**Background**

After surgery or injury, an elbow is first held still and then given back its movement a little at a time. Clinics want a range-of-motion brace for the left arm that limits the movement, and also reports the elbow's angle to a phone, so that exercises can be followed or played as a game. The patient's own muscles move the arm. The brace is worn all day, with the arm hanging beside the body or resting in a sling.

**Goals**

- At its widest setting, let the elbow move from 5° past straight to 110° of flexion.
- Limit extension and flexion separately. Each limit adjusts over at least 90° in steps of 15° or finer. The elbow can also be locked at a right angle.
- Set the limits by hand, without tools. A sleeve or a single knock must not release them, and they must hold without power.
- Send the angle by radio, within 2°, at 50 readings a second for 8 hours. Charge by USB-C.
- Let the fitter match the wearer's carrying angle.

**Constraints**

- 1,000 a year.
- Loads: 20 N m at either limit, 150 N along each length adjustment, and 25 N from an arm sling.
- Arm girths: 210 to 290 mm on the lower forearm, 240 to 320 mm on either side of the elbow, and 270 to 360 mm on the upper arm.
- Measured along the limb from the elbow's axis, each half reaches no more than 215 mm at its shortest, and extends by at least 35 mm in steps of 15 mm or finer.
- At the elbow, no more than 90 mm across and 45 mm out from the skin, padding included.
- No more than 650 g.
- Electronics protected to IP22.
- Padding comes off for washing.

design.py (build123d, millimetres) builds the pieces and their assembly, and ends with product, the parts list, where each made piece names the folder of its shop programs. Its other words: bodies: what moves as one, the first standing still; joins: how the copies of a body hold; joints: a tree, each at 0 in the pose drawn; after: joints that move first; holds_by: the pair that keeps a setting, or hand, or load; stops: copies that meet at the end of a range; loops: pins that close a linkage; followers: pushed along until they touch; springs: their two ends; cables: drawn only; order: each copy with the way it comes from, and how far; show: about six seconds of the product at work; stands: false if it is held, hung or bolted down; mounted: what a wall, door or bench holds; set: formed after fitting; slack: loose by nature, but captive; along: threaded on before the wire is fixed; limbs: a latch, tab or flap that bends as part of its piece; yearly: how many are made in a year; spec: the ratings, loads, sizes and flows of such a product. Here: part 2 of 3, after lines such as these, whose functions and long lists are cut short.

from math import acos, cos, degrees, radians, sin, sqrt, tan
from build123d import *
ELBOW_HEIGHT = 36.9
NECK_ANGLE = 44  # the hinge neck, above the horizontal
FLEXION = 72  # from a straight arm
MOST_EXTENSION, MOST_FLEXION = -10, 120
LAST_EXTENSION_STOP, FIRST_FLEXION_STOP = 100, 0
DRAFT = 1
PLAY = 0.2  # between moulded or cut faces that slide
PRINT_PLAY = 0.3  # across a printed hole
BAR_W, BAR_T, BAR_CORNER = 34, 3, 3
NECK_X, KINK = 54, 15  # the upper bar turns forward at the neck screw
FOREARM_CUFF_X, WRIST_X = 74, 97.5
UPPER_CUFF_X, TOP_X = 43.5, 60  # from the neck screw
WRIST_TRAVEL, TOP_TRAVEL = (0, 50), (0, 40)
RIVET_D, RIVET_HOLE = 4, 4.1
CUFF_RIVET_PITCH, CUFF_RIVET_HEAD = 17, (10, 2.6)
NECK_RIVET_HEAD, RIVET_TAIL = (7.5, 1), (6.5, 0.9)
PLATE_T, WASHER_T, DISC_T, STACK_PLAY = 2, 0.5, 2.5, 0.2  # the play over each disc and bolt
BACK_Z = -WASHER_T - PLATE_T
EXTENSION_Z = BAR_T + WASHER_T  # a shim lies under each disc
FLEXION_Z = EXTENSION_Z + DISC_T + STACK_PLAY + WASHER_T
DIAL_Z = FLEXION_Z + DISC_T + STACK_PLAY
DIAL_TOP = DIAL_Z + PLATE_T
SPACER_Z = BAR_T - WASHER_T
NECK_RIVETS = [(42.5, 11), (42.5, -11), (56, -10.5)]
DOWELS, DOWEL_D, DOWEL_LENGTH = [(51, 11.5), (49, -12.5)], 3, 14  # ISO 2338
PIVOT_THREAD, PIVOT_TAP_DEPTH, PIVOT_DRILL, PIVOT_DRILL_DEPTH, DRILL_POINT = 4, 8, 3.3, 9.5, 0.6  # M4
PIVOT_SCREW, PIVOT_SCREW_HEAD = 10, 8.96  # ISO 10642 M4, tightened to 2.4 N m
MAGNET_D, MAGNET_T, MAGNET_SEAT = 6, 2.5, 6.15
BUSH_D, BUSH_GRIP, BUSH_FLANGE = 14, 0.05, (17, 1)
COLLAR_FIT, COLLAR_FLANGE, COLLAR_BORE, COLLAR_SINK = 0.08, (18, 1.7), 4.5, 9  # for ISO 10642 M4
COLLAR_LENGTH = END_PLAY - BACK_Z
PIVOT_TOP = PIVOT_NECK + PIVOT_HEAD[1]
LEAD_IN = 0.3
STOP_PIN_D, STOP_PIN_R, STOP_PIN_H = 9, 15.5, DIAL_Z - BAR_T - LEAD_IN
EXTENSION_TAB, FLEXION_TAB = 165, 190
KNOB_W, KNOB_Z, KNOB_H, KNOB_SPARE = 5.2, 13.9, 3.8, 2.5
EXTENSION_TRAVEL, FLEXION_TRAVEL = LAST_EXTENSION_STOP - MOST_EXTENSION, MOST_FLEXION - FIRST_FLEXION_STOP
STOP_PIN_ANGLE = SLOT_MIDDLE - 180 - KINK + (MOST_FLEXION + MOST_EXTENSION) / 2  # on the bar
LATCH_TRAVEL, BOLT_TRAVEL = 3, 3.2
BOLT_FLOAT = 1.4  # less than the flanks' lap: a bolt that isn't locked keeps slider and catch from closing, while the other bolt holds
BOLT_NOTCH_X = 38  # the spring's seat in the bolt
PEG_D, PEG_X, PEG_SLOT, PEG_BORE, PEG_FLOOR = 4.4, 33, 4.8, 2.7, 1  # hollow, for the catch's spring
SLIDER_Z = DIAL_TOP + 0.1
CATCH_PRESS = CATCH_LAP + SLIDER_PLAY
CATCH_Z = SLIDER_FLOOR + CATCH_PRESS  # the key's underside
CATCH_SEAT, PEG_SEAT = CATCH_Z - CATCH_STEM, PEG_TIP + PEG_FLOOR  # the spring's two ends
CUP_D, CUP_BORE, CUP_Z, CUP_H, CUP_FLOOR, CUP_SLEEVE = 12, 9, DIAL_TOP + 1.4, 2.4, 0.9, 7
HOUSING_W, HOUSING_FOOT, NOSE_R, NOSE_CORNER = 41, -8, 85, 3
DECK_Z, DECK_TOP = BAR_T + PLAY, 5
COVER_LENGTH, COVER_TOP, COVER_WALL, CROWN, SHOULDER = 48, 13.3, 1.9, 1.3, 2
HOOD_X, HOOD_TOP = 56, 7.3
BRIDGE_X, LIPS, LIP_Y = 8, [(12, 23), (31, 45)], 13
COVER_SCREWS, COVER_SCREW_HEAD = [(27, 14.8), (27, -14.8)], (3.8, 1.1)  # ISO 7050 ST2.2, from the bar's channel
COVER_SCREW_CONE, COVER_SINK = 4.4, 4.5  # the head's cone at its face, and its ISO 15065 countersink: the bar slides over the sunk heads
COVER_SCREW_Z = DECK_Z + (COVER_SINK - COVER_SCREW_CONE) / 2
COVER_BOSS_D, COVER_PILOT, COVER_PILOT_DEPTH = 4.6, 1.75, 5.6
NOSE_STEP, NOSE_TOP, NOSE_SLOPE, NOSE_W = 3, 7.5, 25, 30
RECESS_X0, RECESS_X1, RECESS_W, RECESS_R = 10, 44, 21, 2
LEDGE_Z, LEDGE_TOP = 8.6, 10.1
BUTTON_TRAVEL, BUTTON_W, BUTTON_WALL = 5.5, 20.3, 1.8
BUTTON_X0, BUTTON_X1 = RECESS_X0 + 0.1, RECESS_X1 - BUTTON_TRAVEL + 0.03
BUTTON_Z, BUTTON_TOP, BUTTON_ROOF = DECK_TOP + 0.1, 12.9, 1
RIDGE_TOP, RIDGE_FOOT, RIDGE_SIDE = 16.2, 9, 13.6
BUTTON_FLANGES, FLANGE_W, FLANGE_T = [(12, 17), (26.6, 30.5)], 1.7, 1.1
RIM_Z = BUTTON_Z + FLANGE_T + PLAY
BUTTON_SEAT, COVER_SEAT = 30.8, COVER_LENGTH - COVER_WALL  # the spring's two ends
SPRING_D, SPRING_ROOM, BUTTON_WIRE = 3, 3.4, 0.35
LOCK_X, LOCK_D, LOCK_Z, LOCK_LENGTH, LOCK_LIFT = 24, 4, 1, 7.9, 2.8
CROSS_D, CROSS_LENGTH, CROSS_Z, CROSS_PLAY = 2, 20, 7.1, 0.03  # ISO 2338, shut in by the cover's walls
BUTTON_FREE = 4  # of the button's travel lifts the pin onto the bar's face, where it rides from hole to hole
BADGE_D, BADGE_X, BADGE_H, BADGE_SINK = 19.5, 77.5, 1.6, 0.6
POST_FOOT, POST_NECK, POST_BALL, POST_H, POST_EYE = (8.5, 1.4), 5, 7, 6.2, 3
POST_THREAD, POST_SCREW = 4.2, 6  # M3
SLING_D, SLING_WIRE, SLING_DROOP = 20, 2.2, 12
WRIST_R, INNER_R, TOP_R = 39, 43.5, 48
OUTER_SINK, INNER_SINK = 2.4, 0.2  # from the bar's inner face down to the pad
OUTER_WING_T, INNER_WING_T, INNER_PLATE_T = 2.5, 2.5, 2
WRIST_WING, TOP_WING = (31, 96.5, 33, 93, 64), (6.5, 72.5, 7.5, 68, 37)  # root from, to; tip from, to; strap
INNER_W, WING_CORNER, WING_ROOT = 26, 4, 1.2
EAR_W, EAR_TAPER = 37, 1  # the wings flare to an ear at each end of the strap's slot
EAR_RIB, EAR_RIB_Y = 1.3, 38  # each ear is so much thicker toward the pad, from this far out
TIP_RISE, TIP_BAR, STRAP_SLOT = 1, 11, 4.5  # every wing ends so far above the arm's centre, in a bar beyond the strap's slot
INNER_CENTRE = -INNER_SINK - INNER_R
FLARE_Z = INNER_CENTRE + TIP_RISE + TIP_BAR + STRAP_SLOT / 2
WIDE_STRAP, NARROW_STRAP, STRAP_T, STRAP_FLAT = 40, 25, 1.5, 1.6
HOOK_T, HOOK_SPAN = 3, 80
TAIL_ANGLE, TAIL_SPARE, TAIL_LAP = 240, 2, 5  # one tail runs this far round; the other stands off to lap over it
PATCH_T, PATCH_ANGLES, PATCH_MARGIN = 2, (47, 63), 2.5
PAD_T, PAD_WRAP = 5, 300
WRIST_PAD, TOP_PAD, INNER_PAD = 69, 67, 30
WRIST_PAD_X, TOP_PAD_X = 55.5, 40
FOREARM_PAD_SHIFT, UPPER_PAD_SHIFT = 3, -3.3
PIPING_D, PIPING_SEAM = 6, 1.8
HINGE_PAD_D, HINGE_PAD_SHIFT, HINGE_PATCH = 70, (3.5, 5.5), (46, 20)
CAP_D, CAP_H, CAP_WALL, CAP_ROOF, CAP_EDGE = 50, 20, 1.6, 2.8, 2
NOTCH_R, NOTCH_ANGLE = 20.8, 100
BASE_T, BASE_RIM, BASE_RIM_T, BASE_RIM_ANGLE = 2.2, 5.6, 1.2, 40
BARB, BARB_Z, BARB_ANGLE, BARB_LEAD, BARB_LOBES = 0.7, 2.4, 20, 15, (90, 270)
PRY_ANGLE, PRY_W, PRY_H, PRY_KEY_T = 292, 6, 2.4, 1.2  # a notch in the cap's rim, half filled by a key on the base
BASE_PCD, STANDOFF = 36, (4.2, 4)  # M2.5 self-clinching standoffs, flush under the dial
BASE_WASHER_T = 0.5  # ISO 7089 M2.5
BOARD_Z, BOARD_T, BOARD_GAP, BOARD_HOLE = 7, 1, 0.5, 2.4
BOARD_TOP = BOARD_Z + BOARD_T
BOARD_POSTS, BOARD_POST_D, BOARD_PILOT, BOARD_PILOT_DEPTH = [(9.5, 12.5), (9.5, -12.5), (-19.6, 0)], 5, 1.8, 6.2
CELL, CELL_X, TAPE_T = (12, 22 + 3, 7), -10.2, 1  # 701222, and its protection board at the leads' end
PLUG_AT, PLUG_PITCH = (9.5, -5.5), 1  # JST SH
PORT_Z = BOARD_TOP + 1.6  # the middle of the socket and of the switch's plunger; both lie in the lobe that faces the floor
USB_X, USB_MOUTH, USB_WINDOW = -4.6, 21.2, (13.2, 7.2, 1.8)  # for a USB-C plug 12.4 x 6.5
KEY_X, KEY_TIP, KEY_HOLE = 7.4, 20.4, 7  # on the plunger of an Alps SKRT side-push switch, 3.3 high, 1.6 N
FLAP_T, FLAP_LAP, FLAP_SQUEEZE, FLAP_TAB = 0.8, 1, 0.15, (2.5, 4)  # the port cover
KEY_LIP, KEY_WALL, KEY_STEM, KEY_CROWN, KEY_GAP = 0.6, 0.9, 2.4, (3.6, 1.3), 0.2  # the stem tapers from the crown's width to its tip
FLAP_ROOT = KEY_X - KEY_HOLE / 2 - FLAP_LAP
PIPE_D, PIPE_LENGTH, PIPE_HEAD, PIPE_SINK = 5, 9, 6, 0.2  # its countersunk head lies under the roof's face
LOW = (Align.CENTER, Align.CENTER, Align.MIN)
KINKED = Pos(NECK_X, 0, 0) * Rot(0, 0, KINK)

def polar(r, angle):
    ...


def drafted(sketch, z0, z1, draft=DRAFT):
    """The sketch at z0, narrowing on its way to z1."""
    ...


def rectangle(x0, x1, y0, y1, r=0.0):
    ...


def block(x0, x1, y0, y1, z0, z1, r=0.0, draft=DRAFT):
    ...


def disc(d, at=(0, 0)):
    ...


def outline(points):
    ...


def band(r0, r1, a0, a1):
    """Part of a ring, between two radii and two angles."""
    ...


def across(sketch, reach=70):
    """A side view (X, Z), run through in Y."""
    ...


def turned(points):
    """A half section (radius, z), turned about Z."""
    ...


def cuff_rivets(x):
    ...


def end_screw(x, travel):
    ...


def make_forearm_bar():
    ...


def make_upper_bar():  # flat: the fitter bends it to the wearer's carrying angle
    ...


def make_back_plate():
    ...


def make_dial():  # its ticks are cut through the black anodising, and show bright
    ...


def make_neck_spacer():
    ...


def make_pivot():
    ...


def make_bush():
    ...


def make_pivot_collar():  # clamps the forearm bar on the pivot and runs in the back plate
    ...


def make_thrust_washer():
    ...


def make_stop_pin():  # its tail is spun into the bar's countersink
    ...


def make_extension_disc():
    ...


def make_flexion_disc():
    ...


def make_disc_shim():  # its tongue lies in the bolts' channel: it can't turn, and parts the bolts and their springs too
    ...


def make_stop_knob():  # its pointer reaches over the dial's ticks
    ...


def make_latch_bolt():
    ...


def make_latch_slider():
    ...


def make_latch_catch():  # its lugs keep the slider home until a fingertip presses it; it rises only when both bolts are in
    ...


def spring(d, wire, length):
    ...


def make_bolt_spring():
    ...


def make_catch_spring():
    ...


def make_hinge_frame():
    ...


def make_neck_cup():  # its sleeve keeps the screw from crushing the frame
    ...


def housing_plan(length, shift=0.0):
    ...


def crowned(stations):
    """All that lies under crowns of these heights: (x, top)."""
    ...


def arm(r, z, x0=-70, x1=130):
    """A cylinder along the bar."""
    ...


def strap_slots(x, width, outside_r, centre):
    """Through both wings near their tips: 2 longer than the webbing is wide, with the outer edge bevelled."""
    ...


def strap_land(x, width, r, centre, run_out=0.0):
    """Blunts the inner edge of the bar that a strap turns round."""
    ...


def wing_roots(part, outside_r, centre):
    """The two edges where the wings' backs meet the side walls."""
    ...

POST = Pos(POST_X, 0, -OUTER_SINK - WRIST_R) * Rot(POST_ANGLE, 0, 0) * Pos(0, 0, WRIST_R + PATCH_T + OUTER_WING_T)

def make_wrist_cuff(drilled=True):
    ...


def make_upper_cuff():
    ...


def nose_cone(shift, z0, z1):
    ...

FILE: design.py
def cover_hollow():
    half = HOUSING_W / 2 - COVER_WALL - PLAY
    with BuildPart() as hollow:
        add(block(0, COVER_LENGTH - COVER_WALL, -half, half, DECK_TOP, COVER_TOP))
        add(crowned([(-1, COVER_TOP - 2), (COVER_LENGTH, COVER_TOP - 2)]), mode=Mode.INTERSECT)
        add(nose_cone(2, DECK_TOP - 1, COVER_TOP + 1), mode=Mode.INTERSECT)
    return hollow.part


def cover_tunnel():
    """Under the ledge, where two ribs guide the spring to its seat."""
    with BuildPart() as tunnel:
        add(block(RECESS_X1 - BUTTON_TRAVEL - 2, COVER_SEAT + 0.02, -RECESS_W / 2 + 0.5, RECESS_W / 2 - 0.5, DECK_TOP, LEDGE_Z, draft=DRAFT / 2))
        for way in (-1, 1):
            add(block(RECESS_X1 - BUTTON_TRAVEL + 1, COVER_LENGTH, way * SPRING_ROOM / 2, way * (SPRING_ROOM / 2 + 1.2), LEDGE_Z + 1, DECK_TOP - 1), mode=Mode.SUBTRACT)
    return tunnel.part


def cover_core():
    """All that the cover has hollow: less the frame round its recess and two screw bosses, with their pilots."""
    with BuildPart() as core:
        add(cover_hollow())
        add(block(RECESS_X0 - 1.5, COVER_LENGTH + 1, -RECESS_W / 2 - 1.6, RECESS_W / 2 + 1.6, COVER_TOP, RIM_Z, 2.5), mode=Mode.SUBTRACT)
        add(block(RECESS_X1 - BUTTON_TRAVEL + 1, COVER_LENGTH + 1, -RECESS_W / 2 + 1, RECESS_W / 2 - 1, COVER_TOP, DECK_TOP - 1), mode=Mode.SUBTRACT)
        for x, y in COVER_SCREWS:
            add(drafted(disc(COVER_BOSS_D + 0.2, (x, y)), COVER_TOP, DECK_TOP - 1), mode=Mode.SUBTRACT)
            add(block(x - 1.4, x + 1.4, y * 0.75, y, COVER_TOP, RIM_Z), mode=Mode.SUBTRACT)
        with Locations(*[(x, y, DECK_TOP) for x, y in COVER_SCREWS]):
            Cylinder(COVER_PILOT / 2, COVER_PILOT_DEPTH, align=LOW)
        add(cover_tunnel())
    return core.part


def cover_recess():
    with BuildPart() as recess:
        add(block(RECESS_X0, RECESS_X1, -RECESS_W / 2, RECESS_W / 2, COVER_TOP, RIM_Z, RECESS_R))
        add(block(RECESS_X1 - BUTTON_TRAVEL + PLAY, RECESS_X1 + 1, -RECESS_W, RECESS_W, RIM_Z, LEDGE_TOP), mode=Mode.SUBTRACT)
    return recess.part


def make_slide_cover():
    with BuildPart() as front:
        add(nose_cone(0, NOSE_TOP, COVER_TOP + 1))
        add(block(-5, COVER_LENGTH + 5, -HOUSING_W, HOUSING_W, DECK_TOP, NOSE_TOP, draft=0))
        for way in (-1, 1):  # the step in the nose ends in a horn at each corner
            horn = [(3, way * (NOSE_W / 2 + 3.5)), (3, way * HOUSING_W), (11, way * HOUSING_W), (11, way * (NOSE_W / 2 - 2.5))]
            add(drafted(outline(horn), DECK_TOP, COVER_TOP + 1, 3))
    with BuildSketch() as mouth:
        add(rectangle(0, BRIDGE_X, -BAR_W / 2, BAR_W / 2))
        add(disc(2 * NOSE_R - 0.6, (NOSE_R, 0)), mode=Mode.INTERSECT)
        add(disc(2 * NOSE_R - 4.6, (NOSE_R, 0)), mode=Mode.SUBTRACT)
    with BuildPart() as cover:
        add(drafted(housing_plan(COVER_LENGTH + 0.1), HOUSING_FOOT, COVER_TOP + 1))
        add(crowned([(-1, COVER_TOP), (COVER_LENGTH + 1, COVER_TOP)]), mode=Mode.INTERSECT)
        add(front.part, mode=Mode.INTERSECT)
        add(cover_core(), mode=Mode.SUBTRACT)
        add(cover_recess(), mode=Mode.SUBTRACT)
        extrude(Plane.XY.offset(DECK_Z) * mouth.sketch, DECK_TOP - DECK_Z, dir=(0, 0, 1))
    return cover.part


def cam_slot():
    """Side view of the slot that lifts the cross pin as the button slides."""
    low, high = Vector(LOCK_X, CROSS_Z), Vector(LOCK_X - BUTTON_TRAVEL, CROSS_Z + LOCK_LIFT)
    with BuildSketch() as sketch:
        SlotCenterPoint((low + high) / 2, high + (high - low).normalized() * PLAY, CROSS_D + PLAY)
    return sketch.sketch


def button_hollow():
    half = BUTTON_W / 2 - BUTTON_WALL
    with BuildPart() as hollow:
        add(block(BUTTON_SEAT, BUTTON_X1 + 3, -BUTTON_W, BUTTON_W, BUTTON_Z, LEDGE_TOP + PLAY))
        add(block(BUTTON_SEAT - 1, BUTTON_SEAT + 2.2, -SPRING_ROOM, SPRING_ROOM, LEDGE_TOP + 1, BUTTON_Z), mode=Mode.SUBTRACT)
        add(block(BUTTON_SEAT - 0.03, BUTTON_SEAT + 4, -SPRING_ROOM / 2, SPRING_ROOM / 2, BUTTON_Z, DECK_TOP + SPRING_ROOM))
        add(block(BUTTON_X0 + BUTTON_WALL, BUTTON_SEAT - BUTTON_WALL, -half, half, BUTTON_Z, BUTTON_TOP - BUTTON_ROOF, 1))
    return hollow.part


def make_length_button():
    middle = (BUTTON_X0 + BUTTON_X1) / 2
    with BuildSketch() as side:  # a thumb ridge between two scoops
        with BuildLine():
            Polyline((middle - RIDGE_FOOT, BUTTON_TOP), (0, BUTTON_TOP), (0, 0), (COVER_LENGTH, 0), (COVER_LENGTH, BUTTON_TOP), (middle + RIDGE_FOOT, BUTTON_TOP))
            for way in (-1, 1):
                TangentArc((middle + way * RIDGE_FOOT, BUTTON_TOP), (middle + way, RIDGE_TOP + 0.2), tangent=(-way, 0))
            Line((middle - 1, RIDGE_TOP + 0.2), (middle + 1, RIDGE_TOP + 0.2))
        make_face()
    arch = ((BUTTON_W / 2) ** 2 + (RIDGE_TOP - RIDGE_SIDE) ** 2) / (2 * (RIDGE_TOP - RIDGE_SIDE))
    with BuildPart() as button:
        add(block(BUTTON_X0, BUTTON_X1, -BUTTON_W / 2, BUTTON_W / 2, BUTTON_Z, RIDGE_TOP + 1, RECESS_R))
        add(across(side.sketch), mode=Mode.INTERSECT)
        add(arm(arch, RIDGE_TOP - arch), mode=Mode.INTERSECT)
        for x0, x1 in BUTTON_FLANGES:
            add(block(x0, x1, -BUTTON_W / 2 - FLANGE_W, BUTTON_W / 2 + FLANGE_W, BUTTON_Z, BUTTON_Z + FLANGE_T))
        add(button_hollow(), mode=Mode.SUBTRACT)
        add(across(cam_slot()), mode=Mode.SUBTRACT)
    return button.part


def make_lock_pin():
    with BuildPart() as pin:
        Cylinder(LOCK_D / 2, LOCK_LENGTH, align=LOW)
        chamfer(pin.edges().filter_by(GeomType.CIRCLE), LEAD_IN)
        with Locations(Pos(0, 0, CROSS_Z - LOCK_Z) * Rot(90, 0, 0)):
            Hole((CROSS_D + CROSS_PLAY) / 2)
    return pin.part


def make_button_spring():
    return spring(SPRING_D, BUTTON_WIRE, COVER_SEAT - BUTTON_SEAT)


# ---------------------------------------------------------------- inner cuff

def inner_channel():
    half = BAR_W / 2 + PLAY
    return block(-INNER_W, INNER_W, -half, half, HOUSING_FOOT, BAR_T, draft=DRAFT / 2)


def inner_room():
    """Inside the wings, less a rib along each ear."""
    r, half = INNER_R + PATCH_T, NARROW_STRAP / 2 + 0.8
    with BuildPart() as room:
        add(arm(r - EAR_RIB, INNER_CENTRE))
        add(block(-half, half, -2 * r, 2 * r, INNER_CENTRE, BAR_T))
        add(block(-EAR_W, EAR_W, -EAR_RIB_Y, EAR_RIB_Y, INNER_CENTRE, BAR_T))
        add(arm(r, INNER_CENTRE), mode=Mode.INTERSECT)
    return room.part


def make_inner_cuff():
    top, tip = BAR_T + INNER_PLATE_T, INNER_CENTRE + TIP_RISE
    with BuildSketch() as side:  # narrow at the bar, flaring to an ear at each end of the strap's slot
        with BuildLine():
            for way in (-1, 1):
                ear = way * EAR_W / 2
                TangentArc((way * (INNER_W / 2 - 0.1), top + 1), (ear, FLARE_Z), tangent=(way * 0.02, -1))
                Polyline((ear, FLARE_Z), (ear - way * EAR_TAPER, tip), (0, tip))
            Line((0.1 - INNER_W / 2, top + 1), (INNER_W / 2 - 0.1, top + 1))
        make_face()
        fillet([v for v in side.vertices().group_by(Axis.Y)[0] if abs(v.X) > 1], WING_CORNER)
    half = BAR_W / 2 + INNER_WING_T
    with BuildSketch() as saddle:
        add(outline([(-half - 1, HOUSING_FOOT), (half + 1, HOUSING_FOOT), (half, top), (-half, top)]))
        fillet(saddle.vertices().group_by(Axis.Y)[-1], 1.5)
    with BuildPart() as cuff:
        extrude(Plane.YZ * saddle.sketch, INNER_W, both=True)
        add(arm(INNER_R + PATCH_T + INNER_WING_T, INNER_CENTRE))
        fillet(wing_roots(cuff, INNER_R + PATCH_T + INNER_WING_T, INNER_CENTRE), WING_ROOT)
        add(across(side.sketch), mode=Mode.INTERSECT)
        add([inner_room(), inner_channel()], mode=Mode.SUBTRACT)
        add([strap_slots(0, NARROW_STRAP, INNER_R + PATCH_T + INNER_WING_T, INNER_CENTRE), strap_land(0, NARROW_STRAP, INNER_R, INNER_CENTRE)], mode=Mode.SUBTRACT)
        with Locations(*[(x, y, top) for x, y in cuff_rivets(0)]):
            Hole(RIVET_HOLE / 2, top)
    return cuff.part


# ---------------------------------------------------------------- pads and straps: Z along the arm, X toward the bar

def wrapped(r0, r1, angles, width):
    with BuildPart() as part:
        extrude(band(r0, r1, *angles), width / 2, both=True)
    return part.part


def pad(r, width):
    return wrapped(r - PAD_T, r, (-PAD_WRAP / 2, PAD_WRAP / 2), width)


def make_wrist_pad():
    return pad(WRIST_R, WRIST_PAD)


def make_upper_pad():
    return pad(TOP_R, TOP_PAD)


def make_inner_pad():
    return pad(INNER_R, INNER_PAD)


def piping(r):
    """The bound edge of a pad; its seam lies at z = 0."""
    with BuildPart() as cord:
        with BuildSketch(Plane(Rot(0, 0, -PAD_WRAP / 2) * Plane.XZ.location)):
            with Locations((r - PIPING_D / 2, PIPING_SEAM)):
                Circle(PIPING_D / 2)
            add(rectangle(0, 2 * r, 0, PIPING_D), mode=Mode.INTERSECT)
        revolve(axis=Axis.Z, revolution_arc=PAD_WRAP)
    return cord.part


def make_hinge_pad():
    with BuildPart() as part:
        Cylinder(HINGE_PAD_D / 2, PAD_T, align=LOW)
    return part.part


def make_hinge_patch():
    with BuildPart() as patch:
        Cylinder(HINGE_PATCH[0] / 2, PATCH_T, align=LOW)
        Hole(HINGE_PATCH[1] / 2)
    return patch.part


def hook_patch(r, strap):
    return wrapped(r, r + PATCH_T, PATCH_ANGLES, strap - 2 * PATCH_MARGIN)


def hook_tab(r, strap):
    return wrapped(r + STRAP_T, r + STRAP_T + HOOK_T, (-HOOK_SPAN / 2, HOOK_SPAN / 2), strap)


def make_wrist_patch():
    return hook_patch(WRIST_R, WIDE_STRAP)


def make_upper_patch():
    return hook_patch(TOP_R, WIDE_STRAP)


def make_inner_patch():
    return hook_patch(INNER_R, NARROW_STRAP)


def make_wrist_tab():
    return hook_tab(WRIST_R, WIDE_STRAP)


def make_upper_tab():
    return hook_tab(TOP_R, WIDE_STRAP)


def make_inner_tab():
    return hook_tab(INNER_R, NARROW_STRAP)


def strap_turn(r, wing_t):
    """The angle at which a strap leaves its circle to turn round the bar at the wing's tip."""
    fold = r + STRAP_T + HOOK_T / 2
    corners = [(r + PATCH_T, acos((TIP_RISE + TIP_BAR) / (r + PATCH_T))), (r + PATCH_T + wing_t, acos((TIP_RISE + TIP_BAR) / (r + PATCH_T + wing_t)))]
    along = min(angle * fold + sqrt(max((HOOK_T / 2) ** 2 - (radius - fold) ** 2, 0)) for radius, angle in corners)
    return degrees((along + STRAP_FLAT) / fold)


def strap(r, wing_t, width):
    """Two-sided loop: round the far side of the arm, out through both slots and folded back. The first tail's tab grips the
    run round the arm; the second laps over it, and its tab grips the loop on the first tail's back."""
    turn, fold, tail = strap_turn(r, wing_t), r + STRAP_T + HOOK_T / 2, r + STRAP_T + HOOK_T
    with BuildSketch() as bight:
        with Locations((fold, -STRAP_FLAT)):
            add(band(HOOK_T / 2, HOOK_T / 2 + STRAP_T, 180, 360))
        for x in (r, r + STRAP_T + HOOK_T):
            add(rectangle(x, x + STRAP_T, -STRAP_FLAT, 0))
    with BuildSketch() as end:
        add(bight.sketch, rotation=turn)
        mirror(about=Plane.XZ)
        add(band(r, r + STRAP_T, turn, 360 - turn))
        add(band(tail, tail + STRAP_T, -TAIL_ANGLE, -turn))
        add(band(tail, tail + STRAP_T, turn, 90))
        add(rectangle(-TAIL_LAP, 0, tail, tail + STRAP_T))
        with Locations((-TAIL_LAP, 0)):
            add(band(tail, tail + STRAP_T, 90, 180 + HOOK_SPAN / 2 + TAIL_SPARE))
    with BuildPart() as part:
        extrude(end.sketch, width / 2, both=True)
    return part.part


def make_wrist_strap():
    return strap(WRIST_R, OUTER_WING_T, WIDE_STRAP)


def make_upper_strap():
    return strap(TOP_R, OUTER_WING_T, WIDE_STRAP)


def make_inner_strap():
    return strap(INNER_R, INNER_WING_T, NARROW_STRAP)


# ---------------------------------------------------------------- sensor module

def lobes(inset=0.0):
    """The cap's plan: a circle with four rounded notches."""
    half = CAP_D / 4 * tan(radians(NOTCH_ANGLE / 2))
    apex = NOTCH_R - inset / sin(radians(NOTCH_ANGLE / 2))
    with BuildSketch() as sketch:
        Circle(CAP_D / 2 - inset)
        for angle in range(45, 360, 90):
            add(outline([(apex, 0), (apex + CAP_D / 4, -half), (apex + CAP_D / 4, half)]), rotation=angle, mode=Mode.SUBTRACT)
        radius = lambda v: Vector(v).length
        fillet([v for v in sketch.vertices() if radius(v) > CAP_D / 2 - inset - 0.01], 3.5 - inset)
        fillet([v for v in sketch.vertices() if radius(v) < apex + 0.01], 1.2 + inset)
    return sketch.sketch


def barbs(r, height, angle):
    """A ridge on two opposite lobes: a long lead-in above, a 45 degree catch below."""
    top = BARB_Z + 0.4 + height / tan(radians(BARB_LEAD))
    section = outline([(r - 0.5, BARB_Z - height), (r, BARB_Z - height), (r + height, BARB_Z), (r + height, BARB_Z + 0.4), (r, top), (r - 0.5, top)])
    with BuildPart() as ridges:
        for lobe in BARB_LOBES:
            revolve(Rot(0, 0, lobe - angle / 2) * (Plane.XZ * section), Axis.Z, angle)
    return ridges.part


def make_module_base():
    r = CAP_D / 2 - CAP_WALL - PLAY
    with BuildPart() as base:
        extrude(lobes(CAP_WALL + PLAY), BASE_T, dir=(0, 0, 1))
        for lobe in range(0, 360, 90):
            extrude(band(r - BASE_RIM_T, r, lobe - BASE_RIM_ANGLE / 2, lobe + BASE_RIM_ANGLE / 2), BASE_RIM, dir=(0, 0, 1))
        add(barbs(r, BARB, BARB_ANGLE))
        with BuildSketch():  # the key: the cap goes on one way only
            add(rectangle(r - 2, CAP_D / 2 - 2 * PLAY, PRINT_PLAY - PRY_W / 2, PRY_W / 2 - PRINT_PLAY), rotation=PRY_ANGLE)
        extrude(amount=PRY_KEY_T)
        with Locations(*BOARD_POSTS):
            Cylinder(BOARD_POST_D / 2, BOARD_Z, align=LOW)
        with Locations(*[(x, y, BOARD_Z) for x, y in BOARD_POSTS]):
            Hole(BOARD_PILOT / 2, BOARD_PILOT_DEPTH)
        Hole((BUSH_FLANGE[0] + PRINT_PLAY) / 2)
        with PolarLocations(BASE_PCD / 2, 3):
            Hole((STANDOFF[0] + PRINT_PLAY) / 2)
    return base.part


def port_holes(grow=0.0):
    """The USB window and the power key's hole, seen from outside; the ports' middle height is y = 0."""
    width, height, corner = USB_WINDOW
    with BuildSketch() as sketch:
        with Locations((USB_X, 0)):
            RectangleRounded(width + 2 * grow, height + 2 * grow, corner + grow)
        with Locations((KEY_X, 0)):
            Circle(KEY_HOLE / 2 + grow)
    return sketch.sketch


def make_module_cap():  # a blade in the pry notch lifts it off its two catches
    with BuildPart() as cap:
        extrude(lobes(), CAP_H, dir=(0, 0, 1))
        chamfer(cap.edges().group_by(Axis.Z)[-1], CAP_EDGE)
        extrude(lobes(CAP_WALL), CAP_H - CAP_ROOF, dir=(0, 0, 1), mode=Mode.SUBTRACT)
        add(barbs(CAP_D / 2 - CAP_WALL, BARB - PLAY + 0.1, BARB_ANGLE + 2), mode=Mode.SUBTRACT)
        with BuildSketch():
            add(rectangle(NOTCH_R, CAP_D, -PRY_W / 2, PRY_W / 2), rotation=PRY_ANGLE)
        extrude(amount=PRY_H, mode=Mode.SUBTRACT)
        with BuildSketch(Plane.XZ):
            with Locations((0, PORT_Z)):
                add(port_holes())
        extrude(amount=CAP_D, mode=Mode.SUBTRACT)
        with Locations((0, 0, CAP_H)):
            CounterSinkHole((PIPE_D + PRINT_PLAY) / 2, PIPE_HEAD / 2 + PIPE_SINK, counter_sink_angle=90)
    return cap.part


def cap_round(r):
    """A cylinder about the cap's axis, as the port cover sees it."""
    with BuildPart() as part:
        Cylinder(r, CAP_D, rotation=(90, 0, 0))
    return part.part


def port_layer(sketch, r0, r1):
    """A shape seen from outside, between two radii of the cap."""
    with BuildPart() as part:
        extrude(sketch, CAP_D, dir=(0, 0, 1))
        add(cap_round(r1), mode=Mode.INTERSECT)
        add(cap_round(r0), mode=Mode.SUBTRACT)
    return part.part


def make_port_cover():  # a bung for the USB window, on a flap that hangs from the sealed power key; Z points out of the cap
    outside, inside, face = CAP_D / 2, CAP_D / 2 - CAP_WALL, CAP_D / 2 + FLAP_T
    left, half = USB_X - USB_WINDOW[0] / 2 - FLAP_LAP, USB_WINDOW[1] / 2 + FLAP_LAP
    key, bore = (KEY_X, 0), KEY_HOLE - 2 * KEY_WALL
    with BuildSketch() as lip:  # it stays above the board's edge
        add(disc(KEY_HOLE + 2 * KEY_LIP, key))
        add(rectangle(0, outside, BOARD_TOP + PLAY - PORT_Z, KEY_HOLE), mode=Mode.INTERSECT)
    with BuildPart() as cover:
        add(port_layer(rectangle(left, KEY_X + KEY_HOLE / 2 + FLAP_LAP, -half, half, 3), outside, face))
        add(port_layer(port_holes(FLAP_SQUEEZE), inside, outside))
        add(port_layer(lip.sketch, inside - KEY_LIP, inside))
        add(port_layer(disc(bore, key), inside - 2, outside), mode=Mode.SUBTRACT)
        add(port_layer(disc(KEY_CROWN[0], key), face, face + KEY_CROWN[1]))
        add(port_layer(rectangle(left - FLAP_TAB[0], USB_X, -FLAP_TAB[1] / 2, FLAP_TAB[1] / 2, 1), outside, face))  # it overhangs the cap's notch, for a fingernail
        with BuildPart():
            with Locations((*key, KEY_TIP + KEY_GAP)):
                Cone(KEY_STEM / 2, KEY_CROWN[0] / 2, outside - KEY_TIP - KEY_GAP, align=LOW)
            add(cap_round(outside), mode=Mode.INTERSECT)
    return cover.part


def board_outline(inset=0.0):
    """The cap's plan, with a flat along the socket's mouth."""
    with BuildSketch() as sketch:
        add(lobes(CAP_WALL + BOARD_GAP + inset))
        add(rectangle(-CAP_D, CAP_D, inset - USB_MOUTH, CAP_D), mode=Mode.INTERSECT)
    return sketch.sketch


def make_sensor_board():
    with BuildPart() as board:
        extrude(board_outline(), BOARD_T, dir=(0, 0, 1))
        with Locations(*BOARD_POSTS):
            Hole(BOARD_HOLE / 2)
    return board.part


def make_cell_tape():
    with BuildPart() as tape:
        extrude(rectangle(-CELL[0] / 2 + 1, CELL[0] / 2 - 1, -CELL[1] / 2 + 1, CELL[1] / 2 - 1, 1), TAPE_T)
    return tape.part


# ---------------------------------------------------------------- bought parts

def screw(d, length, head_d, head_h, rim):
    """A pan or button head; the shank points to -z."""
    with BuildPart() as part:
        with BuildSketch(Plane.XZ):
            with BuildLine():
                Polyline((0.25 * head_d, head_h), (0, head_h), (0, -length), (d / 2, -length), (d / 2, 0), (head_d / 2, 0), (head_d / 2, rim))
                RadiusArc((head_d / 2, rim), (0.25 * head_d, head_h), -head_d / 2)
            make_face()
        revolve(axis=Axis.Z)
        with BuildSketch(Plane.XY.offset(head_h)):
            Rectangle(0.5 * head_d, 0.12 * head_d)
            Rectangle(0.12 * head_d, 0.5 * head_d)
        extrude(amount=-0.6 * head_h, mode=Mode.SUBTRACT)
    return part.part


def make_cover_screw():
    d, h = COVER_SCREW_HEAD
    return turned([(0, 0), (0, -6.5), (0.3, -6.5), (1.1, -5), (1.1, -h), (d / 2, (d - COVER_SCREW_CONE) / 2), (d / 2, 0)])


def make_pivot_screw():
    r, head = PIVOT_THREAD / 2, PIVOT_SCREW_HEAD / 2
    return turned([(0, 0), (0, -PIVOT_SCREW), (r, -PIVOT_SCREW), (r, r - head), (head, 0)])


def sleeve(d, bore, length):
    with BuildPart() as part:
        Cylinder(d / 2, length, align=LOW)
        Hole(bore / 2)
    return part.part


def rivet(head, grip, domed):
    """A semi-tubular rivet with its tail rolled over."""
    (d, h), (tail, roll), r = head, RIVET_TAIL, RIVET_D / 2
    with BuildPart() as part:
        with BuildSketch(Plane.XZ):
            with BuildLine():
                Polyline((0, h), (0, 1.5 - grip), (r - 0.7, 1 - grip), (r - 0.7, -grip - roll / 2), (r, -grip - roll), (tail / 2 - 0.4, -grip - roll),
                         (tail / 2, -grip), (r, -grip), (r, 0), (d / 2, 0))
                if domed:
                    TangentArc((0, h), (d / 2, 0), tangent=(1, 0))
                else:
                    Polyline((d / 2, 0), (d / 2, h), (0, h))
            make_face()
        revolve(axis=Axis.Z)
    return part.part


def rod(d, length, edge=0.2):
    with BuildPart() as part:
        Cylinder(d / 2, length, align=LOW)
        chamfer(part.edges().filter_by(GeomType.CIRCLE), edge)
    return part.part


def make_badge():
    with BuildPart() as badge:
        Cylinder(BADGE_D / 2, BADGE_H, align=LOW)
        fillet(badge.edges().sort_by(Axis.Z)[-1], BADGE_H - 0.3)
    return badge.part

def make_sling_post():
    with BuildPart() as post:
        Cylinder(POST_FOOT[0] / 2, POST_FOOT[1], align=LOW)
        fillet(post.edges().sort_by(Axis.Z)[-1], 0.9)
        Cylinder(POST_NECK / 2, POST_H, align=LOW)
        with Locations((0, 0, POST_H)):
            Sphere(POST_BALL / 2)
        with Locations(Pos(0, 0, POST_H) * Rot(90, 0, 0)):
            Hole(POST_EYE / 2)
        Hole(3 / 2, POST_THREAD)
    return post.part


def make_sling_ring():
    with BuildPart() as ring:
        with Locations((SLING_D / 2 - 0.25, 0)):
            Torus(SLING_D / 2, SLING_WIRE / 2)
    return ring.part


def make_cell():
    with BuildPart() as cell:
        Box(*CELL, align=LOW)
        fillet(cell.edges().filter_by(Axis.Y), 1)
    return cell.part


def make_light_pipe():
    r, head = PIPE_D / 2, PIPE_HEAD / 2
    return turned([(0, 0), (0, -PIPE_LENGTH), (r, -PIPE_LENGTH), (r, r - head), (head, 0)])


# ---------------------------------------------------------------- places

NECK = Pos(0, 0, ELBOW_HEIGHT) * Rot(90, 0, 0) * Rot(0, 0, NECK_ANGLE)
FOREARM = NECK * Rot(0, 0, 180 + KINK - FLEXION)
UPPER = NECK * Pos(0, 0, -WASHER_T) * KINKED
LATCH = NECK * Pos(0, 0, SLIDER_Z)
MODULE = NECK * Pos(0, 0, DIAL_TOP)
PORTS = MODULE * Pos(0, 0, PORT_Z) * Rot(90, 0, 0)
BASE_FIXINGS = [MODULE * Pos(*polar(BASE_PCD / 2, angle)) for angle in (0, 120, 240)]
SLIDES = [FOREARM * Pos(WRIST_X, 0, 0), UPPER * Pos(TOP_X, 0, 0)]
WRIST, TOP = SLIDES
INNERS = [FOREARM * Pos(FOREARM_CUFF_X, 0, 0), UPPER * Pos(UPPER_CUFF_X, 0, 0)]
FLIP = Rot(180, 0, 0)
ALONG_X = Rot(0, 90, 0)
SLING = WRIST * POST * Pos(0, 0, POST_H)


def on_arm(place, x, centre):
    return place * Pos(x, 0, centre) * Rot(0, -90, 0)


WRIST_BAND = on_arm(WRIST, WRIST_WING[4], -OUTER_SINK - WRIST_R)
TOP_BAND = on_arm(TOP, TOP_WING[4], -OUTER_SINK - TOP_R)
INNER_BANDS = [on_arm(place, 0, INNER_CENTRE) for place in INNERS]
WRIST_LINER = on_arm(WRIST, WRIST_PAD_X, -OUTER_SINK - WRIST_R)
TOP_LINER = on_arm(TOP, TOP_PAD_X, -OUTER_SINK - TOP_R)
INNER_LINERS = [on_arm(place, shift, INNER_CENTRE) for place, shift in zip(INNERS, (FOREARM_PAD_SHIFT, UPPER_PAD_SHIFT))]
BOTH = (Rot(0, 0, 0), FLIP)
TAIL_ENDS = (Rot(0, 0, HOOK_SPAN / 2 + TAIL_SPARE - TAIL_ANGLE), Pos(-TAIL_LAP, 0, 0) * Rot(0, 0, 180))
LEVELS = (EXTENSION_Z, FLEXION_Z)

if __name__ == "__main__":
    knob, cover, cover_screw, button = make_stop_knob(), make_slide_cover(), make_cover_screw(), make_length_button()
    shim, bolt, bolt_spring, dowel = make_disc_shim(), make_latch_bolt(), make_bolt_spring(), rod(DOWEL_D, DOWEL_LENGTH, LEAD_IN)
    lock_pin, cross_pin, button_spring = make_lock_pin(), rod(CROSS_D, CROSS_LENGTH), make_button_spring()
    inner_cuff, inner_pad, inner_strap = make_inner_cuff(), make_inner_pad(), make_inner_strap()
    wrist_piping, upper_piping, inner_piping = piping(WRIST_R), piping(TOP_R), piping(INNER_R)
    wrist_patch, upper_patch, inner_patch = make_wrist_patch(), make_upper_patch(), make_inner_patch()
    wrist_tab, upper_tab, inner_tab = make_wrist_tab(), make_upper_tab(), make_inner_tab()
    neck_rivet = rivet(NECK_RIVET_HEAD, DIAL_TOP - BACK_Z, False)
    cuff_rivet = rivet(CUFF_RIVET_HEAD, BAR_T + INNER_PLATE_T, True)
    end_stop, base_screw, board_screw = screw(2.5, 3, 5, 2.1, 0.9), screw(2.5, 4, 5, 2.1, 0.9), screw(2.2, 6.5, 4.2, 1.8, 1)
    standoff, base_washer = sleeve(STANDOFF[0], 2.5, STANDOFF[1]), sleeve(6, 2.7, BASE_WASHER_T)
    assembly = Compound(children=[
        NECK * Pos(0, 0, -WASHER_T) * make_upper_bar(),  # Upper bar-1
        NECK * Pos(0, 0, BACK_Z) * make_back_plate(),  # Back plate-1
        NECK * Pos(0, 0, SPACER_Z) * make_neck_spacer(),  # Neck spacer-1
        NECK * Pos(0, 0, DIAL_Z) * make_dial(),  # Dial-1
        MODULE * make_bush(),  # Bush-1
        *[NECK * Pos(x, y, DIAL_TOP) * neck_rivet for x, y in NECK_RIVETS],  # Neck rivet
        *[NECK * Pos(x, y, DIAL_TOP - DOWEL_LENGTH) * dowel for x, y in DOWELS],  # Dowel
        NECK * Pos(0, 0, -WASHER_T) * make_thrust_washer(),  # Thrust washer-1
        *[NECK * Pos(0, 0, z - WASHER_T) * shim for z in LEVELS],  # Disc shim
        NECK * make_hinge_frame(),  # Hinge frame-1
        NECK * Pos(NECK_X, 0, CUP_Z) * make_neck_cup(),  # Neck cup-1
        NECK * Pos(NECK_X, 0, CUP_Z + CUP_FLOOR) * screw(4, 10, 8, 3.1, 1.3),  # Neck screw-1
        NECK * Pos(0, 0, EXTENSION_Z) * make_extension_disc(),  # Extension disc-1
        NECK * Pos(0, 0, FLEXION_Z) * make_flexion_disc(),  # Flexion disc-1
        *[NECK * Rot(0, 0, tab) * Pos(0, 0, KNOB_Z) * knob for tab in (EXTENSION_TAB, FLEXION_TAB)],  # Stop knob
        *[NECK * Pos(0, 0, z) * bolt for z in LEVELS],  # Latch bolt
        *[NECK * Pos(BOLT_NOTCH_X, 0, z + DISC_T / 2) * ALONG_X * bolt_spring for z in LEVELS],  # Bolt spring
        LATCH * make_latch_slider(),  # Latch slider-1
        LATCH * make_latch_catch(),  # Latch catch-1
        LATCH * Pos(PEG_X, 0, PEG_SEAT) * make_catch_spring(),  # Catch spring-1
        FOREARM * make_forearm_bar(),  # Forearm bar-1
        FOREARM * Pos(*polar(STOP_PIN_R, STOP_PIN_ANGLE), BAR_T) * make_stop_pin(),  # Stop pin-1
        FOREARM * make_pivot(),  # Pivot-1
        FOREARM * Pos(0, 0, PIVOT_TOP - MAGNET_T) * rod(MAGNET_D, MAGNET_T),  # Magnet-1
        FOREARM * FLIP * make_pivot_collar(),  # Pivot collar-1
        FOREARM * FLIP * Pos(0, 0, COLLAR_LENGTH + COLLAR_FLANGE[1]) * make_pivot_screw(),  # Pivot screw-1
        *[place * inner_cuff for place in INNERS],  # Inner cuff
        *[place * Pos(x, y, BAR_T + INNER_PLATE_T) * cuff_rivet for place in INNERS for x, y in cuff_rivets(0)],  # Cuff rivet
        FOREARM * Pos(*end_screw(WRIST_X, WRIST_TRAVEL)) * FLIP * end_stop,  # End screw-1
        UPPER * Pos(*end_screw(TOP_X, TOP_TRAVEL)) * FLIP * end_stop,  # End screw-2
        WRIST * make_wrist_cuff(),  # Wrist cuff-1
        TOP * make_upper_cuff(),  # Upper cuff-1
        *[place * cover for place in SLIDES],  # Slide cover
        *[place * Pos(x, y, COVER_SCREW_Z) * FLIP * cover_screw for place in SLIDES for x, y in COVER_SCREWS],  # Cover screw
        *[place * button for place in SLIDES],  # Length button
        *[place * Pos(LOCK_X, 0, LOCK_Z) * lock_pin for place in SLIDES],  # Lock pin
        *[place * Pos(LOCK_X, CROSS_LENGTH / 2, CROSS_Z) * Rot(90, 0, 0) * cross_pin for place in SLIDES],  # Cross pin
        *[place * Pos(BUTTON_SEAT, 0, DECK_TOP + SPRING_D / 2 + 0.1) * ALONG_X * button_spring for place in SLIDES],  # Button spring
        WRIST * Pos(BADGE_X, 0, HOOD_TOP - BADGE_SINK) * make_badge(),  # Badge-1
        WRIST * POST * make_sling_post(),  # Sling post-1
        SLING * Rot(0, SLING_DROOP, 0) * make_sling_ring(),  # Sling ring-1
        WRIST * POST * Pos(0, 0, -OUTER_WING_T - 0.1) * FLIP * screw(3, POST_SCREW, 5.7, 1.65, 0.3),  # Post screw-1
        WRIST_LINER * make_wrist_pad(),  # Wrist pad-1
        TOP_LINER * make_upper_pad(),  # Upper pad-1
        *[place * inner_pad for place in INNER_LINERS],  # Inner pad
        *[WRIST_LINER * way * Pos(0, 0, WRIST_PAD / 2) * wrist_piping for way in BOTH],  # Wrist piping
        *[TOP_LINER * way * Pos(0, 0, TOP_PAD / 2) * upper_piping for way in BOTH],  # Upper piping
        *[place * way * Pos(0, 0, INNER_PAD / 2) * inner_piping for place in INNER_LINERS for way in BOTH],  # Inner piping
        *[WRIST_BAND * way * wrist_patch for way in BOTH],  # Wrist patch
        *[TOP_BAND * way * upper_patch for way in BOTH],  # Upper patch
        *[place * way * inner_patch for place in INNER_BANDS for way in BOTH],  # Inner patch
        WRIST_BAND * make_wrist_strap(),  # Wrist strap-1
        TOP_BAND * make_upper_strap(),  # Upper strap-1
        *[place * inner_strap for place in INNER_BANDS],  # Inner strap
        *[WRIST_BAND * way * wrist_tab for way in TAIL_ENDS],  # Wrist tab
        *[TOP_BAND * way * upper_tab for way in TAIL_ENDS],  # Upper tab
        *[place * way * inner_tab for place in INNER_BANDS for way in TAIL_ENDS],  # Inner tab
        NECK * Pos(0, 0, BACK_Z - PATCH_T) * make_hinge_patch(),  # Hinge patch-1
        NECK * Pos(*HINGE_PAD_SHIFT, BACK_Z - PATCH_T - PAD_T) * make_hinge_pad(),  # Hinge pad-1
        MODULE * make_module_base(),  # Module base-1
        *[place * Pos(0, 0, -PLATE_T) * standoff for place in BASE_FIXINGS],  # Standoff
        *[place * Pos(0, 0, BASE_T) * base_washer for place in BASE_FIXINGS],  # Base washer
        *[place * Pos(0, 0, BASE_T + BASE_WASHER_T) * base_screw for place in BASE_FIXINGS],  # Base screw
        MODULE * Pos(0, 0, BOARD_Z) * make_sensor_board(),  # Sensor board-1
        *[MODULE * Pos(x, y, BOARD_TOP) * board_screw for x, y in BOARD_POSTS],  # Board screw
        MODULE * Pos(CELL_X, 0, BOARD_TOP) * make_cell_tape(),  # Cell tape-1
        MODULE * Pos(CELL_X, 0, BOARD_TOP + TAPE_T) * make_cell(),  # Cell-1
        MODULE * make_module_cap(),  # Module cap-1
        PORTS * make_port_cover(),  # Port cover-1
        MODULE * Pos(0, 0, CAP_H - PIPE_SINK) * make_light_pipe(),  # Light pipe-1
    ])


# ---------------------------------------------------------------- the product

def at(place, *point):
    return [round(v, 3) for v in (place * Pos(*point)).position]


def heading(place, *direction):
    return list((place * Pos(*direction)).position - place.position)


def copies(name, *numbers):
    return [f"{name}-{n}" for n in numbers]


def made(name, material, finish, **more):
    return {name: {"folder": name.lower().replace(" ", "_"), "material": material, "finish": finish, **more}}


NYLON, BLACK, CLOTH = "#2b2c2c plastic", "#1f2021 plastic", "#151517 fabric"
ORANGE = "#f58a1f plastic"
CUFFS = [("Wrist", "Wrist cuff-1", 1), ("Upper", "Upper cuff-1", 1), ("Inner", "Inner cuff-1", 1), ("Inner", "Inner cuff-2", 2)]
LINKS = [("wrist", "forearm", "Forearm bar-1", "Wrist cuff-1", WRIST, WRIST_TRAVEL, 1), ("upper", "upper arm", "Upper bar-1", "Upper cuff-1", TOP, TOP_TRAVEL, 2)]
STOPS = [("extension", "Extension disc-1", EXTENSION_Z + DISC_T / 2, 1), ("flexion", "Flexion disc-1", FLEXION_Z + DISC_T / 2, 2)]
OUT, IN = heading(NECK, 0, 0, 1), heading(NECK, 0, 0, -1)
CUFF_PLACES = [WRIST, TOP, *INNERS]


def soft_goods(kind, n):
    pair = (2 * n - 1, 2 * n)
    return [f"{kind} pad-{n}", f"{kind} strap-{n}", *copies(f"{kind} piping", *pair), *copies(f"{kind} patch", *pair), *copies(f"{kind} tab", *pair)]


def soft_joins(kind, cuff, n):
    joins = []
    for k in (2 * n - 1, 2 * n):
        joins += [[f"{kind} patch-{k}", cuff, "glue"], [f"{kind} patch-{k}", f"{kind} pad-{n}", "glue"],
                  [f"{kind} piping-{k}", f"{kind} pad-{n}", "sew"], [f"{kind} tab-{k}", f"{kind} strap-{n}", "sew"]]
    return joins


def soft_steps(kind, n, place):
    # piping and tabs are sewn on while pad and strap lie flat; the pad is then curled into its cuff and the strap threaded
    pair = (2 * n - 1, 2 * n)
    return [{"put": copies(f"{kind} patch", *pair), "from": heading(place, 0, 0, -1), "travel": 45},
            {"put": [f"{kind} pad-{n}"], "in_place": "wound"},
            {"put": copies(f"{kind} piping", *pair), "in_place": "wound"},
            {"put": [f"{kind} strap-{n}"], "in_place": "threaded"},
            {"put": copies(f"{kind} tab", *pair), "from": heading(place, 1, 0, 0), "travel": 45}]


def stop_steps(name, disc_copy, z, n):
    # the disc goes over the bush, its bolt into the channel, then the spring between the two seats that are now there
    return [{"put": [copy], "from": IN, "travel": 25} for copy in (disc_copy, f"Latch bolt-{n}", f"Bolt spring-{n}", f"Disc shim-{n}")]


def slide_groups(name, place, n):
    # button and spring go into the upturned cover, where the spring keeps both in place
    down = heading(place, 0, 0, -1)
    return [{"group": f"{name} button", "steps": [
                {"put": [f"Length button-{n}"]},
                {"put": [f"Lock pin-{n}"], "from": down, "travel": 15},
                {"put": [f"Cross pin-{n}"], "from": heading(place, 0, 1, 0), "travel": 25}]},
            {"group": f"{name} cover", "steps": [
                {"put": [f"Slide cover-{n}"]},
                {"put": [f"@{name} button"], "from": down, "travel": 20},
                {"put": [f"Button spring-{n}"], "from": down, "travel": 15}]}]


def slide_steps(name, cuff, place, n, rest):
    # the housing is closed; then, with its button pushed, the bar of all that is built so far goes into it
    up, down = heading(place, 0, 0, 1), heading(place, 0, 0, -1)
    lifted = {f"Length button-{n}": heading(place, BUTTON_TRAVEL, 0, 0), **{f"{pin}-{n}": heading(place, 0, 0, LOCK_LIFT) for pin in ("Lock pin", "Cross pin")}}
    return [{"put": [cuff]},
            {"put": [f"@{name} cover"], "from": up, "travel": 20},
            {"put": copies("Cover screw", 2 * n - 1, 2 * n), "from": down, "travel": 15},
            {"put": [rest], "from": heading(place, -1, 0, 0), "travel": 100, "aside": lifted},
            {"put": [f"End screw-{n}"], "from": down, "travel": 15}]


def cell_lead(k, colour):
    x, y = PLUG_AT[0], PLUG_AT[1] + k * PLUG_PITCH
    end, z = -CELL[1] / 2, BOARD_TOP + TAPE_T + CELL[2] - 2.5 - k * PLUG_PITCH
    return {"d": 0.7, "finish": f"{colour} plastic", "through": [
        ["upper arm", at(MODULE, CELL_X + 3, end, z), heading(MODULE, 0, -1, 0)],
        ["upper arm", at(MODULE, CELL_X + 7, end - 3.5, z), heading(MODULE, 1, 0, 0)],
        ["upper arm", at(MODULE, x - 4, y - 2, BOARD_TOP + 7.5), heading(MODULE, 1, 1, 0)],
        ["upper arm", at(MODULE, x, y, BOARD_TOP + 4.3), heading(MODULE, 0, 0, -1)]]}


product = {
    "name": "Sensing elbow rehabilitation brace",
    "yearly": 1000,
    "pieces": {
        **made("Forearm bar", "aluminium 6061-T6", "aluminium"),
        **made("Upper bar", "aluminium 6061-T6", "aluminium"),
        **made("Back plate", "aluminium 6061-T6", "black anodise"),
        **made("Dial", "aluminium 6061-T6", "black anodise", inside="aluminium"),
        **made("Neck spacer", "aluminium 6061-T6", "black anodise"),
        **made("Pivot", "stainless steel 303", "stainless steel"),
        **made("Bush", "phosphor bronze", "bronze"),
        **made("Pivot collar", "brass C360", "brass"),
        **made("Thrust washer", "acetal (POM)", "white plastic"),
        **made("Disc shim", "acetal (POM)", BLACK),
        **made("Stop pin", "case-hardening steel 16MnCr5", "zinc steel", set=True),
        **made("Extension disc", "stainless steel 420", "blackened steel"),
        **made("Flexion disc", "stainless steel 420", "blackened steel"),
        **made("Stop knob", "ABS", BLACK),
        **made("Latch bolt", "stainless steel 420", "stainless steel"),
        **made("Latch slider", "acetal (POM)", BLACK),
        **made("Latch catch", "acetal (POM)", BLACK),
        **made("Bolt spring", "stainless spring steel 301", "stainless steel"),
        **made("Catch spring", "stainless spring steel 301", "stainless steel"),
        **made("Hinge frame", "PA6-GF30", NYLON),
        **made("Neck cup", "stainless steel 303", "stainless steel"),
        **made("Inner cuff", "PA6", NYLON),
        **made("Wrist cuff", "PA6", NYLON),
        **made("Upper cuff", "PA6", NYLON),
        **made("Slide cover", "PA6", NYLON),
        **made("Length button", "acetal (POM)", NYLON),
        **made("Lock pin", "stainless steel 303", "stainless steel"),
        **made("Button spring", "stainless spring steel 301", "stainless steel"),
        # the pads are foam laminated with knit and loop fabric, the straps two-sided nylon loop strapping, tabs and patches nylon hook tape
        **made("Wrist pad", "foam", CLOTH), **made("Upper pad", "foam", CLOTH), **made("Inner pad", "foam", CLOTH), **made("Hinge pad", "foam", CLOTH),
        **made("Wrist strap", "fabric", CLOTH), **made("Upper strap", "fabric", CLOTH), **made("Inner strap", "fabric", CLOTH),
        **made("Wrist tab", "fabric", CLOTH), **made("Upper tab", "fabric", CLOTH), **made("Inner tab", "fabric", CLOTH),
        **made("Wrist patch", "fabric", CLOTH), **made("Upper patch", "fabric", CLOTH), **made("Inner patch", "fabric", CLOTH), **made("Hinge patch", "fabric", CLOTH),
        **made("Module base", "PETG", ORANGE),
        **made("Module cap", "PETG", ORANGE),
        **made("Port cover", "silicone", "#f58a1f rubber"),  # 70 Shore A
        **made("Sensor board", "FR4", "green"),
        **made("Cell tape", "foam", "white foam"),
        "Neck rivet": {"bought": "semi-tubular flat head rivet DIN 7338 B4 x 16, stainless", "material": "stainless steel 304", "finish": "stainless steel", "grams": 1.8, "set": True},
        "Cuff rivet": {"bought": "semi-tubular rivet 4 x 8 with 10 mm dome head, black stainless", "material": "stainless steel 304", "finish": "#141414 paint", "grams": 1.4, "set": True},
        # the neck, pivot, end and post screws go in with medium-strength thread locker
        "Neck screw": {"bought": "ISO7045 M4x10", "finish": "stainless steel"},
        "Pivot screw": {"bought": f"ISO10642 M{PIVOT_THREAD}x{PIVOT_SCREW}", "finish": "stainless steel"},
        "End screw": {"bought": "ISO7045 M2.5x3", "finish": "stainless steel"},
        "Standoff": {"bought": "STANDOFF M2.5x4"},
        "Base washer": {"bought": "ISO7089 M2.5", "finish": "stainless steel"},
        "Base screw": {"bought": "ISO7045 M2.5x4", "finish": "stainless steel"},
        "Board screw": {"bought": "TAPPING 2.2x6.5", "finish": "stainless steel"},
        "Post screw": {"bought": f"ISO7380 M3x{POST_SCREW}", "finish": "stainless steel"},
        "Cover screw": {"bought": "countersunk tapping screw ISO 7050 ST2.2 x 6.5, stainless", "material": "stainless steel 304", "finish": "stainless steel", "grams": 0.2,
                        "threads": [{"male": True, "d": 2.2, "pitch": -0.8, "from": [0, 0, -COVER_SCREW_HEAD[1]], "to": [0, 0, -6.5]}]},
        "Dowel": {"bought": f"ISO2338 {DOWEL_D}x{DOWEL_LENGTH}", "finish": "stainless steel"},
        "Cross pin": {"bought": "ISO2338 2x20"},
        "Magnet": {"bought": "MAGNET 6x2.5"},  # magnetised across its diameter
        "Badge": {"bought": "self-adhesive domed resin badge 19.5 mm", "material": "acrylic", "finish": "#0a0a0a paint", "grams": 0.5},
        "Sling post": {"bought": "screw-back ring stud with 22 mm welded ring, chrome plated", "material": "brass C360", "finish": "chrome", "grams": 1.7,
                       "threads": [{"male": False, "d": 3, "pitch": 0.5, "from": [0, 0, 0], "to": [0, 0, POST_THREAD]}]},
        "Sling ring": {"bought": "screw-back ring stud with 22 mm welded ring, chrome plated", "material": "mild steel S235", "finish": "chrome", "grams": 1.9},
        "Wrist piping": {"bought": "knit-covered piping cord 6 mm, 190 long", "material": "fabric", "finish": CLOTH, "grams": 1.7},
        "Upper piping": {"bought": "knit-covered piping cord 6 mm, 235 long", "material": "fabric", "finish": CLOTH, "grams": 2.2},
        "Inner piping": {"bought": "knit-covered piping cord 6 mm, 210 long", "material": "fabric", "finish": CLOTH, "grams": 2},
        "Cell": {"bought": "lithium polymer cell 701222 3.7 V 150 mAh with protection board, 10k thermistor and JST SH plug, 25 long in all", "finish": "aluminium", "grams": 4},
        "Light pipe": {"bought": "flush panel light pipe 5 x 9 with countersunk diffusing head", "material": "PC", "finish": "#f2ff8c plastic", "grams": 0.3},
    },
    "bodies": {
        "upper arm": ["Upper bar-1"],
        "forearm": ["Forearm bar-1", "Stop pin-1", "Pivot-1", "Magnet-1", "Pivot collar-1", "Pivot screw-1", "Inner cuff-1",
                    *copies("Cuff rivet", 1, 2), "End screw-1", *soft_goods("Inner", 1)],
        "extension disc": ["Extension disc-1", "Stop knob-1"],
        "flexion disc": ["Flexion disc-1", "Stop knob-2"],
        "latch": ["Latch slider-1", "Catch spring-1"], "catch": ["Latch catch-1"], "extension bolt": ["Latch bolt-1"], "flexion bolt": ["Latch bolt-2"],
        "wrist housing": ["Wrist cuff-1", "Slide cover-1", *copies("Cover screw", 1, 2), "Badge-1", "Sling post-1", "Post screw-1", "Button spring-1", *soft_goods("Wrist", 1)],
        "upper housing": ["Upper cuff-1", "Slide cover-2", *copies("Cover screw", 3, 4), "Button spring-2", *soft_goods("Upper", 1)],
        "wrist button": ["Length button-1"], "wrist pin": ["Lock pin-1", "Cross pin-1"],
        "upper button": ["Length button-2"], "upper pin": ["Lock pin-2", "Cross pin-2"],
        "sling ring": ["Sling ring-1"],
    },
    "joins": [
        ["Bush-1", "Dial-1", "press"], ["Stop pin-1", "Forearm bar-1", "stake"], ["Magnet-1", "Pivot-1", "glue"],
        ["Stop knob-1", "Extension disc-1", "glue"], ["Stop knob-2", "Flexion disc-1", "glue"],
        *[[standoff_copy, "Dial-1", "press"] for standoff_copy in copies("Standoff", 1, 2, 3)],
        *[[rivet_copy, "Back plate-1", "stake"] for rivet_copy in copies("Neck rivet", 1, 2, 3)],
        *[[f"Cuff rivet-{k}", "Forearm bar-1" if k < 3 else "Upper bar-1", "stake"] for k in (1, 2, 3, 4)],
        *[[dowel_copy, "Neck spacer-1", "press"] for dowel_copy in copies("Dowel", 1, 2)],
        ["Badge-1", "Wrist cuff-1", "glue"],
        *[join for cuff in CUFFS for join in soft_joins(*cuff)],
        ["Hinge patch-1", "Back plate-1", "glue"], ["Hinge patch-1", "Hinge pad-1", "glue"],  # the pad hangs on the patch's hooks and peels off
        ["Module cap-1", "Module base-1", "snap"], ["Port cover-1", "Module cap-1", "snap"], ["Light pipe-1", "Module cap-1", "glue"],
        ["Cell tape-1", "Sensor board-1", "glue"], ["Cell tape-1", "Cell-1", "glue"],
    ],
    "joints": [
        {"name": "elbow", "type": "hinge", "on": "upper arm", "moves": "forearm", "at": at(NECK, 0, 0, 0), "axis": IN,
         "range": [MOST_EXTENSION - FLEXION, MOST_FLEXION - FLEXION], "holds_by": "hand"},  # it swings free between its stops: the wearer's forearm moves and holds it
        {"name": "latch", "type": "slide", "on": "upper arm", "moves": "latch", "at": at(NECK, PEG_X, 0, SLIDER_Z), "axis": heading(NECK, 1, 0, 0), "range": [0, LATCH_TRAVEL],
         "after": {"catch": CATCH_PRESS}, "holds_by": ["Latch catch-1", "Hinge frame-1"]},  # let go, the two bolts' springs take it home, and the catch clicks up
        {"name": "catch", "type": "slide", "on": "latch", "moves": "catch", "at": at(LATCH, PEG_X, 0, CATCH_Z), "axis": IN, "range": [0, CATCH_PRESS]},
        *[{"name": f"{name} bolt", "type": "slide", "on": "latch", "moves": f"{name} bolt", "at": at(NECK, PEG_X, 0, z), "axis": heading(NECK, 1, 0, 0), "range": [0, BOLT_FLOAT - PLAY / 2]}
          for name, _, z, _ in STOPS],  # each bolt runs in the spacer's channel, and floats on the slider's peg
        {"name": "extension stop", "type": "hinge", "on": "upper arm", "moves": "extension disc", "at": at(NECK, 0, 0, EXTENSION_Z), "axis": IN,
         "range": [0, EXTENSION_TRAVEL], "after": {"elbow": LAST_EXTENSION_STOP - FLEXION, "catch": CATCH_PRESS, "latch": LATCH_TRAVEL}, "holds_by": ["Latch bolt-1", "Extension disc-1"]},
        {"name": "flexion stop", "type": "hinge", "on": "upper arm", "moves": "flexion disc", "at": at(NECK, 0, 0, FLEXION_Z), "axis": OUT,
         "range": [0, FLEXION_TRAVEL], "after": {"elbow": FIRST_FLEXION_STOP - FLEXION, "catch": CATCH_PRESS, "latch": LATCH_TRAVEL}, "holds_by": ["Latch bolt-2", "Flexion disc-1"]},
        *[joint for name, link, bar, cuff, place, travel, n in LINKS for joint in (
            {"name": f"{name} slide", "type": "slide", "on": link, "moves": f"{name} housing", "at": at(place, LOCK_X, 0, BAR_T / 2), "axis": heading(place, 1, 0, 0),
             "range": list(travel), "after": {f"{name} button": BUTTON_FREE}, "holds_by": [f"Lock pin-{n}", bar]},
            {"name": f"{name} button", "type": "slide", "on": f"{name} housing", "moves": f"{name} button", "at": at(place, LOCK_X, 0, CROSS_Z), "axis": heading(place, 1, 0, 0), "range": [0, BUTTON_TRAVEL]},
            {"name": f"{name} pin", "type": "slide", "on": f"{name} housing", "moves": f"{name} pin", "at": at(place, LOCK_X, 0, CROSS_Z), "axis": heading(place, 0, 0, 1), "range": [0, LOCK_LIFT]})],
        {"name": "sling ring", "type": "hinge", "on": "wrist housing", "moves": "sling ring", "at": at(SLING, 0, 0, 0), "axis": heading(SLING, 0, -1, 0), "slack": True},
    ],
    "loops": [
        *[{"type": "slot", "between": [f"{name} button", f"{name} pin"], "at": at(place, LOCK_X, 0, CROSS_Z), "axis": heading(place, 0, 1, 0),
           "along": heading(place, *Vector(-BUTTON_TRAVEL, 0, LOCK_LIFT).normalized())} for name, _, _, _, place, _, _ in LINKS],
    ],
    "limbs": [{"name": "port flap", "of": "Port cover-1", "box": [[-CAP_D / 2, -USB_WINDOW[1], 0], [FLAP_ROOT, USB_WINDOW[1], CAP_D]],
               "at": at(PORTS, FLAP_ROOT, 0, CAP_D / 2 + FLAP_T / 2), "axis": heading(PORTS, 0, 1, 0), "range": [0, 110]}],  # it is folded back to charge the cell
    "followers": [{"joint": f"{name} bolt", "between": [f"Latch bolt-{n}", "Latch slider-1", disc_copy], "toward": -1} for name, disc_copy, _, n in STOPS],
